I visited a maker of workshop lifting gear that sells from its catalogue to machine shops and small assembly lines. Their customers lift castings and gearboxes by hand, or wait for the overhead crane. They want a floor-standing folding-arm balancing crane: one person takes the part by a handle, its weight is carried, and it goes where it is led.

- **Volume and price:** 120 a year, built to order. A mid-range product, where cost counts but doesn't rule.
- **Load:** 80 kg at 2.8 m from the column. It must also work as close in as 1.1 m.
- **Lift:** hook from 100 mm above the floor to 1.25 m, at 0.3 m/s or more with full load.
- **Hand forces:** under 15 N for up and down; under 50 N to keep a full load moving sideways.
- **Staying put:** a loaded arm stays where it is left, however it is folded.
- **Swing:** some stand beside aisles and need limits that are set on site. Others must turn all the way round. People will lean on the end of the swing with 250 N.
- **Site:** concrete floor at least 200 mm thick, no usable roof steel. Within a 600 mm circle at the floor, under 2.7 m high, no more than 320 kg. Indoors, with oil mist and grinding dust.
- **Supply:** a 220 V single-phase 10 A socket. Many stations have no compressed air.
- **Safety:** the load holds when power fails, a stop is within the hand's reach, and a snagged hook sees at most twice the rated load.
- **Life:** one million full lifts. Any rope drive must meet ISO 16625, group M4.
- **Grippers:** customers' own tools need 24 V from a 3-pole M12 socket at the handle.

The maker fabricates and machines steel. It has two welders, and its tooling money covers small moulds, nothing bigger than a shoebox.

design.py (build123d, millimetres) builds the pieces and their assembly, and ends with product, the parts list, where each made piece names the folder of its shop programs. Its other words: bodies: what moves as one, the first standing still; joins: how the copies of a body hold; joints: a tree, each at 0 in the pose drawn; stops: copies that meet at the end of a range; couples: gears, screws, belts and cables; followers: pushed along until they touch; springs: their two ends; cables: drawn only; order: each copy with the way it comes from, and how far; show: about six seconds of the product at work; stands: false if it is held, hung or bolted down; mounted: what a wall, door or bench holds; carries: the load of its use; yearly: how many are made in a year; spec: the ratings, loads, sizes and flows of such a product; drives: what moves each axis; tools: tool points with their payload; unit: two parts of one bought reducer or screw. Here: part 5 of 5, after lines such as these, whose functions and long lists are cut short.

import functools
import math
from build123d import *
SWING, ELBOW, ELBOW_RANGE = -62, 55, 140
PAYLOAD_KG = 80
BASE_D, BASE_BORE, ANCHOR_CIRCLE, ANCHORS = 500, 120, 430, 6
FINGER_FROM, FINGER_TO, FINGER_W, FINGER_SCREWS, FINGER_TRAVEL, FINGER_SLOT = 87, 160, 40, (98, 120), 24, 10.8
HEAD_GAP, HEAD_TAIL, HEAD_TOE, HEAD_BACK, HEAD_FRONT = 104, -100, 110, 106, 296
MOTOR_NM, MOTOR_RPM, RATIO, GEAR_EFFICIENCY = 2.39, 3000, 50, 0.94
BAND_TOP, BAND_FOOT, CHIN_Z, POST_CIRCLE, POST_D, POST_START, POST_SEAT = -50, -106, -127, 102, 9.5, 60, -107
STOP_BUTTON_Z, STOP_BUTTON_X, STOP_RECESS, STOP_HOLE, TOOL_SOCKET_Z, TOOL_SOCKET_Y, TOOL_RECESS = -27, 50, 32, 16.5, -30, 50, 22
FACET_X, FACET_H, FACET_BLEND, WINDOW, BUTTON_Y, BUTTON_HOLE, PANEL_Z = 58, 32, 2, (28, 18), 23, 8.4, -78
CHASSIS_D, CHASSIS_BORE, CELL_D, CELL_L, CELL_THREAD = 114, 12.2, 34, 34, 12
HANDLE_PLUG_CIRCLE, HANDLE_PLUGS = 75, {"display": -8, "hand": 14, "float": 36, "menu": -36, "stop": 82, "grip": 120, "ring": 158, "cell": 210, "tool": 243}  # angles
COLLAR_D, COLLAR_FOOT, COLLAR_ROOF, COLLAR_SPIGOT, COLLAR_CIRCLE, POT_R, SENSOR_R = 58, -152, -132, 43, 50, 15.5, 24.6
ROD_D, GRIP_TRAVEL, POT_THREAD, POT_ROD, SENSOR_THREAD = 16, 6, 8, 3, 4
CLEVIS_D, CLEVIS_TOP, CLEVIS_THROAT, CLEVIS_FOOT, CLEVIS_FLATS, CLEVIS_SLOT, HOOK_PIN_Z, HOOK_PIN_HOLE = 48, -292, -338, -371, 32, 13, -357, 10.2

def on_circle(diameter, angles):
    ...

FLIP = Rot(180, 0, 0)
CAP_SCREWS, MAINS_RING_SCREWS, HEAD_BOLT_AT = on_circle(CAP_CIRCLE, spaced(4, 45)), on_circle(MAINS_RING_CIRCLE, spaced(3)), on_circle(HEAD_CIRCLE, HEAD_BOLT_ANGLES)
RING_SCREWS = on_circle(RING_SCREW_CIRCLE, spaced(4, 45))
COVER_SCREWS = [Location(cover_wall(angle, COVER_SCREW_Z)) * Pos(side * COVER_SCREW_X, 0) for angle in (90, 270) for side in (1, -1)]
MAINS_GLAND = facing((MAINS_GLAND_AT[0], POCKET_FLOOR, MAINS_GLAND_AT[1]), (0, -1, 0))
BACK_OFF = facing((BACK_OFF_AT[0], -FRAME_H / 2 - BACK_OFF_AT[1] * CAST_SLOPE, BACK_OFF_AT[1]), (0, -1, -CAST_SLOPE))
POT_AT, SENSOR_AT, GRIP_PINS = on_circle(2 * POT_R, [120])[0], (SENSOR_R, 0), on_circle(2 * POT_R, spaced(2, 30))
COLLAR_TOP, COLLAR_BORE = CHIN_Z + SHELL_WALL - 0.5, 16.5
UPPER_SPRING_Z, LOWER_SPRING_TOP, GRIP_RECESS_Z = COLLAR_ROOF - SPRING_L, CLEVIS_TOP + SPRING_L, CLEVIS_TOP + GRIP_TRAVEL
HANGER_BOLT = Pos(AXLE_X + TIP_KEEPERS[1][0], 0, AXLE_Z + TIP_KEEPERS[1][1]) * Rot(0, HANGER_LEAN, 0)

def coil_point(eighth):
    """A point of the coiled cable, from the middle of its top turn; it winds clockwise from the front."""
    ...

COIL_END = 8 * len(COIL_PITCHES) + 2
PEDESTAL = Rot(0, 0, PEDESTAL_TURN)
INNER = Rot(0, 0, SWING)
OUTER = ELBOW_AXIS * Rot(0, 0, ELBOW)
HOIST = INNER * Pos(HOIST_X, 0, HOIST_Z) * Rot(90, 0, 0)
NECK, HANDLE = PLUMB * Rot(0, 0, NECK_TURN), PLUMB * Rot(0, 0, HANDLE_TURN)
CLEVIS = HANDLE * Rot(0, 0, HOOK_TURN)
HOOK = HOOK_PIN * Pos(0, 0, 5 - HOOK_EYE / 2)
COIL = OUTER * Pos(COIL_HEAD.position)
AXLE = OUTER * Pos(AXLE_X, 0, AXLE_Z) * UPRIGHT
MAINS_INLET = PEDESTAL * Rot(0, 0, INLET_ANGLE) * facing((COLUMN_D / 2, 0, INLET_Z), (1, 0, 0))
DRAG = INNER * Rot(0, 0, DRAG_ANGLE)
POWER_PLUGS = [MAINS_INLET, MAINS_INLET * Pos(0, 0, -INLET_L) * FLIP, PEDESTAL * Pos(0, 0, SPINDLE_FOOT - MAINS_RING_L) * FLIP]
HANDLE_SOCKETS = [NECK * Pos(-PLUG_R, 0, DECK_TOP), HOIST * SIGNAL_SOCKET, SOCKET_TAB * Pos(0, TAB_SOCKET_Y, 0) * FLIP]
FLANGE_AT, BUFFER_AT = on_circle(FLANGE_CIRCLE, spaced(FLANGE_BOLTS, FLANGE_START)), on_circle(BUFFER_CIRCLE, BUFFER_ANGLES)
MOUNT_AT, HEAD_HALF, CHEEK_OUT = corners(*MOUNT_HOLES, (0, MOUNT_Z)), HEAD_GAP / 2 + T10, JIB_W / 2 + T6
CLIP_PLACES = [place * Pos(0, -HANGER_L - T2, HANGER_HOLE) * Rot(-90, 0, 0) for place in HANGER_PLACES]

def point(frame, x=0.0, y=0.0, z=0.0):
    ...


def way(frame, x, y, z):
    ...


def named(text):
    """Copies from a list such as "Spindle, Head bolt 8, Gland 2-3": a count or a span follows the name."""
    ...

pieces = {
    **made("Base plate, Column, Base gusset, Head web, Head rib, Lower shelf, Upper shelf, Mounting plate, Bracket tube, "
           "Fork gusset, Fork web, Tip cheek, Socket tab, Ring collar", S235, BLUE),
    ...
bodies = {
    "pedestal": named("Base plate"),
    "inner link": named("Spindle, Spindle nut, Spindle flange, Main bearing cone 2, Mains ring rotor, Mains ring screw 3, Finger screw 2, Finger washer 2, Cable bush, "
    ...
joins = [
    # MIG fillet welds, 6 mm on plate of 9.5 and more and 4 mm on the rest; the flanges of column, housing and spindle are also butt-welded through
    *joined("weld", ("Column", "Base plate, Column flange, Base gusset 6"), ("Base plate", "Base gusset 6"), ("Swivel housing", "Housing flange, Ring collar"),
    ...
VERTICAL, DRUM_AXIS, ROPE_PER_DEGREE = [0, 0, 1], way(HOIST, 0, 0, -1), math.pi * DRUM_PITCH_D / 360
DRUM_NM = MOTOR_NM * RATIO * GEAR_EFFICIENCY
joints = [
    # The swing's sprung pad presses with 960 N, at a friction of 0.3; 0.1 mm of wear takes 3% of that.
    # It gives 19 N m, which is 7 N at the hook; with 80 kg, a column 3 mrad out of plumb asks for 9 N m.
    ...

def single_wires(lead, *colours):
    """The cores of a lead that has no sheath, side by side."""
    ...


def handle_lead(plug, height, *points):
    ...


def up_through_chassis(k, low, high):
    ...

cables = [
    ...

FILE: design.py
    *single_wires(handle_lead("stop", -78, *up_through_chassis(0, -78, -34), (29, 22, STOP_BUTTON_Z), (29, 7, STOP_BUTTON_Z)), "red", "red", "black", "black"),
    handle_lead("tool", -78, *up_through_chassis(2, -78, -44), (0, -26, -44), (0, -26, TOOL_SOCKET_Z), (0, 12 - TOOL_SOCKET_Y, TOOL_SOCKET_Z)),
    handle_lead("cell", -78, (*on_circle(CELL_D, [HANDLE_PLUGS["cell"]])[0], -78)),
    *single_wires(handle_lead("grip", -90, (*POT_AT, -90), (*POT_AT, COLLAR_TOP + 27)), "red", "white", "black"),
    handle_lead("hand", -92, (*SENSOR_AT, -108), (*SENSOR_AT, CHIN_Z + 6)),
    handle_lead("display", PANEL_Z, (FACET_X - 11, -5, PANEL_Z)),
    *single_wires(handle_lead("float", PANEL_Z, (FACET_X - 18, BUTTON_Y, PANEL_Z)), "white", "black"),
    *single_wires(handle_lead("menu", PANEL_Z, (FACET_X - 18, -BUTTON_Y, PANEL_Z)), "white", "black"),
]


def put(copies, frame=Pos(), source=(0, 0, 1), travel=60, **more):
    return {"put": [copies] if copies[0] == "@" else named(copies), "from": way(frame, *source), "travel": travel, **more}


def singly(copies, frame, source, travel, ways_out):
    """Fasteners go in one by one: sideways to their place, then along their axis."""
    return [{"put": [copy], "path": [[travel * v for v in way(frame, *source)], [200 * v for v in way(frame, *out)]]} for copy, out in zip(named(copies), ways_out)]


def group(name, first, *steps):
    return {"group": name, "steps": [{"put": named(first)}, *steps]}


ABOVE, BELOW, FRONT, REAR, LEFT, RIGHT = (0, 0, 1), (0, 0, -1), (1, 0, 0), (-1, 0, 0), (0, 1, 0), (0, -1, 0)
WORLD = Pos()
ROUND_FLANGE, ROUND_MOUNT = [(x, y, 0) for x, y in FLANGE_AT], [(0, y, 0) for y, _ in MOUNT_AT]
ROUND_HEAD = [(x, 0, 0) if abs(y) < HEAD_GAP / 2 else (0, y, 0) for x, y in HEAD_BOLT_AT]

order = [
    group("pedestal", "Base plate", put("Column"), put("Base gusset 6", travel=220), put("Column flange"), put("Mains inlet", MAINS_INLET),
          put("Power plug 2-2", POWER_PLUGS[1], travel=15)),
    group("drag pad", "Drag pad", put("Spring seat 3-3", DRAG, FRONT, 30), put("Pad spring", DRAG, FRONT, 30), put("Spring seat 4-4", DRAG, FRONT, 30)),
    group("drag screw", "Drag screw", put("Drag nut", DRAG, REAR)),
    group("spindle", "Spindle", put("Spindle flange"), put("Drag lug", WORLD, BELOW), put("Cable bush, Earth lug 3-3"), put("Earth screw 3-3"),
          put("Stop finger", WORLD, BELOW), put("Finger washer 2", WORLD, BELOW), put("Finger screw 2", WORLD, BELOW),
          put("@drag pad", WORLD, BELOW), put("Drag pin 2", DRAG, FRONT, 30), put("@drag screw", DRAG, FRONT, 40)),
    *[group(f"buffer {k}", f"Stop post {k}-{k}", put(f"Buffer {k}-{k}")) for k in (1, 2)],
    group("swivel", "Swivel housing", put("Housing flange", WORLD, BELOW), put("Ring collar"), put("Stop ring"),
          *singly("Stop ring screw 4", PEDESTAL, BELOW, 40, [(x, y, 0) for x, y in RING_SCREWS]), put("Main bearing cup, Main bearing cone"),
          put("Main bearing cup 2-2, Main bearing cone 2-2", WORLD, BELOW, 80),
          put("Main seal"), put("@spindle", travel=260), put("Spindle nut", WORLD, BELOW), put("Mains ring rotor, Mains ring stator", WORLD, BELOW),
          put("Mains ring screw 3", WORLD, BELOW, 80),
          put("Swivel cap", WORLD, BELOW, 80), put("Earth lug 2-2", WORLD, BELOW), put("Cap screw 4, Earth screw 2-2", WORLD, BELOW),
          put("Power plug 3-3", WORLD, BELOW, 15), put("@buffer 1", travel=80), put("@buffer 2", travel=80), put("Buffer washer 2", WORLD, BELOW), put("Buffer nut 2", WORLD, BELOW)),
    group("head", "Head base", put("Head web"), put("Head rib", INNER, FRONT, 200), put("Lower shelf"), put("Side plate", INNER, RIGHT), put("Upper shelf", INNER, LEFT),
          put("Side plate 2-2", INNER, LEFT),
          put("Mounting plate", INNER, REAR, 220)),
    group("bracket", "Bracket tube", put("Mounting plate 2-2", INNER, FRONT), put("Mounting plate 3-3", INNER, REAR)),
    group("inner link", "Inner link", put("Elbow sleeve", INNER, FRONT), put("Cross sleeve 4", INNER, LEFT, 120), put("Brake ring", WORLD, BELOW),
          put("Elbow bearing cup, Elbow bearing cone"),
          put("Elbow bearing cup 2-2, Elbow bearing cone 2-2", WORLD, BELOW), put("Elbow seal"), put("Elbow seal 2-2", WORLD, BELOW), put("Elbow spacer"),
          put("Grommet", WORLD, BELOW),
          put("Bumper", INNER, RIGHT), put("Bumper washer 2", INNER, RIGHT), put("Bumper screw 2", INNER, RIGHT),
          put("Bumper 2-2", INNER, LEFT), put("Bumper washer 3-4", INNER, LEFT), put("Bumper screw 3-4", INNER, LEFT)),
    group("tip sheave", "Tip sheave", put("Tip bearing inner, Tip bearing outer", AXLE), put("Bearing spacer", AXLE, BELOW),
          put("Tip bearing inner 2-2, Tip bearing outer 2-2", AXLE, BELOW)),
    *[group(f"guide sheave {k}", f"Guide sheave {k}-{k}", put(f"Guide bearing inner {k}-{k}, Guide bearing outer {k}-{k}", WORLD, BELOW),
            put(f"Guide circlip {k}-{k}", WORLD, BELOW)) for k in (1, 2)],
    group("carrier", "Sheave carrier", put("Carrier bearing inner, Carrier bearing outer", WORLD, BELOW)),
    group("pad screw", "Pad screw", put("Pad nut", OUTER, REAR)),
    group("pad", "Brake pad", put("Spring seat", OUTER, FRONT, 30), put("Brake spring", OUTER, FRONT, 30), put("Spring seat 2-2", OUTER, FRONT, 30)),

    group("outer link", "Outer link", put("Fork web", OUTER, REAR), put("Upper fork plate"), put("Fork gusset 2", WORLD, BELOW, 90), put("Lower fork plate", WORLD, BELOW),
          put("Brake lug", OUTER, LEFT, 90), put("Tip cheek", OUTER, RIGHT), put("Tip cheek 2-2", OUTER, LEFT), put("Socket tab", OUTER, FRONT),
          put("Elbow dowel", travel=30), put("Pad pin 2", OUTER, REAR, 30), put("@pad", OUTER, REAR, 40), put("Handle socket 3-3", WORLD, BELOW, 30), put("Tab nut", travel=30),
          put("Grommet 2-3", WORLD, BELOW, 100), put("@tip sheave", WORLD, BELOW, 140),
          put("Axle spacer 2", WORLD, BELOW, 80), put("Axle shim 2", WORLD, BELOW, 80),
          put("Axle bolt", AXLE, BELOW, 120), put("Axle washer", AXLE), put("Axle nut", AXLE), put("Rope keeper", travel=90), put("Rope keeper 2-2", OUTER, FRONT),
          put("Keeper shim 2", travel=90), put("Keeper shim 3-4", OUTER, FRONT), put("Coil hanger", AXLE),
          put("Coil hanger 2-2", AXLE, BELOW), put("Keeper bolt 2", AXLE, BELOW, 120), put("Keeper nut 2", AXLE)),
    group("drive", "Motor plate", put("Motor plate grommet 2", HOIST, travel=20), put("Reducer housing, Reducer output, Reducer input", HOIST), put("Reducer screw 8", HOIST, travel=120),
          put("Motor stator, Motor rotor, Motor brake, Motor encoder", HOIST), put("Motor screw 4", HOIST, travel=160), put("Hub screw", HOIST, FRONT),
          put("Drum", HOIST, BELOW), put("Drum shaft", HOIST, BELOW),
          put("Drum screw 8", HOIST, BELOW, 100), put("Slack switch, Slack lever", HOIST, BELOW, 100), put("Slack switch screw 2", HOIST, BELOW, 100),
          put("Servo drive, Braking resistor, Fan", HOIST, travel=260),
          put("Drive screw 2, Resistor screw 2, Fan screw 4", HOIST, travel=260)),
    group("hoist", "Hoist frame", put("Ring dowel 2", HOIST, travel=80), put("Ring dowel 3-4", HOIST, BELOW, 80), put("Gland", HOIST * MAINS_GLAND),
          put("Handle socket 2-2", HOIST, FRONT), put("Rope guide", HOIST, FRONT), put("Rope guide screw 2", HOIST, FRONT), put("@drive", HOIST, travel=180),
          put("Plate washer 4", HOIST, travel=100), put("Plate screw 4", HOIST, travel=100),
          put("Drum keeper 2", HOIST, BELOW, 150), put("Bearing plate", HOIST, BELOW, 80), put("Bearing plate grommet 2", HOIST, BELOW, 80),
          put("Plate washer 5-8", HOIST, BELOW, 100), put("Plate screw 5-8", HOIST, BELOW, 100),
          put("Keeper bolt 3-4", HOIST, BELOW, 170), put("Keeper nut 3-4", HOIST, travel=260),
          put("Limit switch, Limit switch shaft", HOIST, BELOW),
          put("Power supply, Fused terminal, Contactor, Earth lug, Standoff 4", HOIST, BELOW, 80), put("Control screw 8, Earth screw", HOIST, BELOW, 80),
          put("Hoist board", HOIST, BELOW), put("Board screw 4", HOIST, BELOW), put("Back-off button", HOIST * BACK_OFF, travel=40),
          put("Rope clamp", HOIST, BELOW, 110), put("Rope clamp screw 2", HOIST, BELOW, 110),
          put("Motor cover", HOIST, travel=220), put("Control cover", HOIST, BELOW),
          *[put(f"Cover screw {k}-{k}", HOIST * side * p, travel=20) for k, (side, p) in enumerate(((s, p) for s in (Pos(), FLIP) for p in COVER_SCREWS), 1)],
          put("@bracket", INNER, FRONT), *singly("Bracket washer 5-8", INNER, FRONT, 10, ROUND_MOUNT), *singly("Hoist screw 4", INNER, FRONT, 40, ROUND_MOUNT)),
    group("top shell", "Top shell", put("Shell insert 3", WORLD, BELOW), put("Stop button", HANDLE, FRONT), put("Stop button nut", HANDLE, REAR, 30),
          put("Tool socket", HANDLE, RIGHT), put("Tool socket nut", HANDLE, LEFT, 20)),
    group("band", "Band", put("Display, Push button 2", HANDLE, FRONT), put("Push button nut 2", HANDLE, REAR, 25)),
    group("chassis", "Chassis", put("Chassis grommet 3", WORLD, BELOW, 20), put("Standoff 5-7", WORLD, BELOW), put("Handle board", WORLD, BELOW),
          put("Board screw 5-7", WORLD, BELOW)),
    group("rod", "Handle rod", put("Rod nut")), group("grip", "Grip", put("Grip pin 2"), put("Ball bush", WORLD, BELOW, 120), put("Ball bush 2-2", WORLD, BELOW, 90)),
    group("bottom shell", "Bottom shell", put("Collar", WORLD, BELOW), put("Collar screw 3"), put("Potentiometer, Potentiometer rod"), put("Hand sensor")),
    group("handle", "Swivel flange", put("Swivel bush", WORLD, BELOW), put("Thrust bearing seat, Thrust bearing washer"), put("Swivel shaft", travel=110),
          put("Handle socket"), put("Neck"), put("Neck screw 4", WORLD, BELOW, 100),
          put("Handle ring stator, Handle ring rotor", WORLD, BELOW, 80), put("Handle ring screw 2", WORLD, BELOW, 80),
          put("Ring set screw", HANDLE, FRONT), put("@top shell", WORLD, BELOW, 80),
          put("@chassis", WORLD, BELOW), put("Load cell", WORLD, BELOW), put("@rod", WORLD, BELOW), put("@band", WORLD, BELOW, 280), put("@bottom shell", WORLD, BELOW, 240),
          put("Shell screw 3", WORLD, BELOW, 100),
          put("Upper grip spring", WORLD, BELOW, 210), put("Upper grip washer", WORLD, BELOW, 180), put("Grip ring", WORLD, BELOW, 180), put("@grip", WORLD, BELOW, 210),
          put("Grip ring 2-2", WORLD, BELOW, 80), put("Lower grip washer", WORLD, BELOW, 80), put("Lower grip spring", WORLD, BELOW), put("Clevis", WORLD, BELOW),
          put("Clevis screw", CLEVIS, FRONT, 30),
          put("Hook, Hook latch", WORLD, BELOW),
          put("Hook bolt", HOOK, RIGHT), put("Hook nut", HOOK, LEFT)),
    group("rope end", "Rope stud", put("Stud nut", WORLD, BELOW), put("Rope socket", WORLD, BELOW)),
    {"put": named("Anchor 6")}, put("@pedestal", travel=80), put("Anchor washer 6"), put("Anchor nut 6"), put("Anchor nut 7-12"),
    put("@swivel", travel=140), *singly("Flange washer 6", PEDESTAL, ABOVE, 20, ROUND_FLANGE), *singly("Flange bolt 6", PEDESTAL, ABOVE, 85, ROUND_FLANGE),
    *singly("Flange washer 7-12", PEDESTAL, BELOW, 40, ROUND_FLANGE), *singly("Flange nut 6", PEDESTAL, BELOW, 40, ROUND_FLANGE),
    put("@head"), *singly("Head washer 8", INNER, ABOVE, 20, ROUND_HEAD), *singly("Head bolt 8", INNER, ABOVE, 50, ROUND_HEAD),
    *singly("Head washer 9-16", INNER, BELOW, 21, ROUND_HEAD), *singly("Head nut 8", INNER, BELOW, 16.7, ROUND_HEAD),
    put("@inner link", INNER, FRONT, 220), *[put(f"Link shim {k}-{k}", travel=200) for k in (2, 4, 6, 8, 1, 3, 5, 7)],
    put("Link bolt 4", INNER, LEFT, 170), put("Link washer 4", INNER, RIGHT), put("Link nut 4", INNER, RIGHT),
    put("@outer link", OUTER, FRONT, 140), put("Elbow pin", travel=230), put("Elbow bush", WORLD, BELOW, 70), put("Elbow nut", WORLD, BELOW),
    put("@pad screw", OUTER, FRONT, 40), put("Pivot washer"), put("@carrier"), put("Carrier pivot"), put("Pivot screw"),
    put("Sheave post 2"), put("@guide sheave 1"), put("@guide sheave 2"), put("Guide screw 2"),
    put("@hoist", INNER, REAR, 300), *singly("Bracket bolt 4", INNER, FRONT, 50, ROUND_MOUNT), *singly("Bracket washer 4", INNER, REAR, 25, ROUND_MOUNT),
    *singly("Bracket nut 4", INNER, REAR, 25, ROUND_MOUNT), put("Mains coupler", INNER, LEFT), put("Power plug", MAINS_INLET, travel=15), put("Mains plug"),
    put("Coiled cable", WORLD, BELOW), *[put(f"Cable clip {k}-{k}", OUTER * p, BELOW, 20) for k, p in enumerate(CLIP_PLACES, 1)],
    put("Clip screw 2", OUTER * HANGER_BOLT, BELOW, 20), put("Clip nut 2", OUTER * HANGER_BOLT, travel=20),
    put("@rope end", WORLD, BELOW), put("@handle", WORLD, BELOW), put("Neck bolt", NECK, RIGHT),
    *[put(f"Handle plug {k}-{k}", p, travel=15) for k, p in enumerate(HANDLE_SOCKETS, 1)],
]

product = {
    "name": "Folding-arm jib crane with servo rope balancer, 80 kg",
    "yearly": 120,
    "pieces": pieces, "bodies": bodies, "joins": joins, "joints": joints,
    "stops": [{"joint": "elbow", "at": -ELBOW_RANGE - ELBOW, "between": ["Outer link-1", "Bumper-1"]},
              {"joint": "elbow", "at": ELBOW_RANGE - ELBOW, "between": ["Outer link-1", "Bumper-2"]},
              {"joint": "grip", "at": GRIP_TRAVEL, "between": ["Grip-1", "Collar-1"]}, {"joint": "grip", "at": -GRIP_TRAVEL, "between": ["Grip-1", "Clevis-1"]},
              {"joint": "upper washer", "at": 0, "between": ["Upper grip washer-1", "Grip ring-1"]},
              {"joint": "lower washer", "at": 0, "between": ["Lower grip washer-1", "Grip ring-2"]},
              {"joint": "stop finger", "at": 0, "between": ["Stop finger-1", "Finger screw-1"]},
              {"joint": "stop finger", "at": FINGER_TRAVEL, "between": ["Stop finger-1", "Finger screw-2"]}],
    "couples": [{"follows": "lift", "drive": "drum", "ratio": ROPE_PER_DEGREE, "drum": "Drum-1"},
                {"follows": "rotor", "drive": "drum", "ratio": RATIO, "between": ["Reducer input-1", "Reducer output-1"], "unit": True}],
    "followers": [{"joint": "feeler", "between": ["Potentiometer rod-1", "Grip-1"], "toward": -1},
                  {"joint": "upper washer", "between": ["Upper grip washer-1", "Grip-1"], "toward": -1},
                  {"joint": "lower washer", "between": ["Lower grip washer-1", "Grip-1"], "toward": 1}],
    # The servo drive's torque limit is the motor's rated torque: a hook that snags slowly gets 1,400 N, 1.7 times the load.
    # The drive also cuts its pull when the load cell reads an overload; the peak of a fast snag isn't worked out yet
    "drives": [{"joint": "drum", "by": ["Motor stator-1", "Motor rotor-1"], "rated": round(DRUM_NM), "peak": round(DRUM_NM), "speed": MOTOR_RPM * 6 / RATIO, "brake": True}],
    "tools": [{"on": "Hook-1", "at": point(HOOK, z=-101), "payload_kg": PAYLOAD_KG}],
    "springs": [{"copy": "Upper grip spring-1", "from": ["handle", point(HANDLE, z=COLLAR_ROOF)], "to": ["upper washer", point(HANDLE, z=UPPER_SPRING_Z)]},
                {"copy": "Lower grip spring-1", "from": ["handle", point(HANDLE, z=CLEVIS_TOP)], "to": ["lower washer", point(HANDLE, z=LOWER_SPRING_TOP)]},
                {"copy": "Coiled cable-1", "from": ["outer link", point(COIL)], "to": ["rope end", point(COIL, z=coil_point(COIL_END).Z)]}],
    "cables": cables, "order": order,
    "show": [{"move": {"swing": 20, "elbow": -70, "sheave carrier": 35}, "seconds": 1.2}, {"move": {"grip": -5, "drum": 640}, "seconds": 1.3},
             {"move": {"grip": 0, "handle swivel": 120}, "seconds": 0.6},
             {"move": {"grip": 5, "drum": -100}, "seconds": 1.3}, {"move": {"grip": 0, "swing": -50, "elbow": 70, "sheave carrier": -35}, "seconds": 1.6},
             {"move": {"swing": 0, "elbow": 0, "sheave carrier": 0, "drum": 0, "handle swivel": 0}, "seconds": 1.2}],
    "carries": [{"on": ["Hook-1"], "newtons": round(PAYLOAD_KG * 9.81)}],
    "stands": False, "mounted": named("Base plate, Anchor 6"),
    "spec": {"grams": 289000, "volts": 220, "watts": 900, "mates": [["Base plate-1", f"PCD {ANCHOR_CIRCLE}"]]},
}
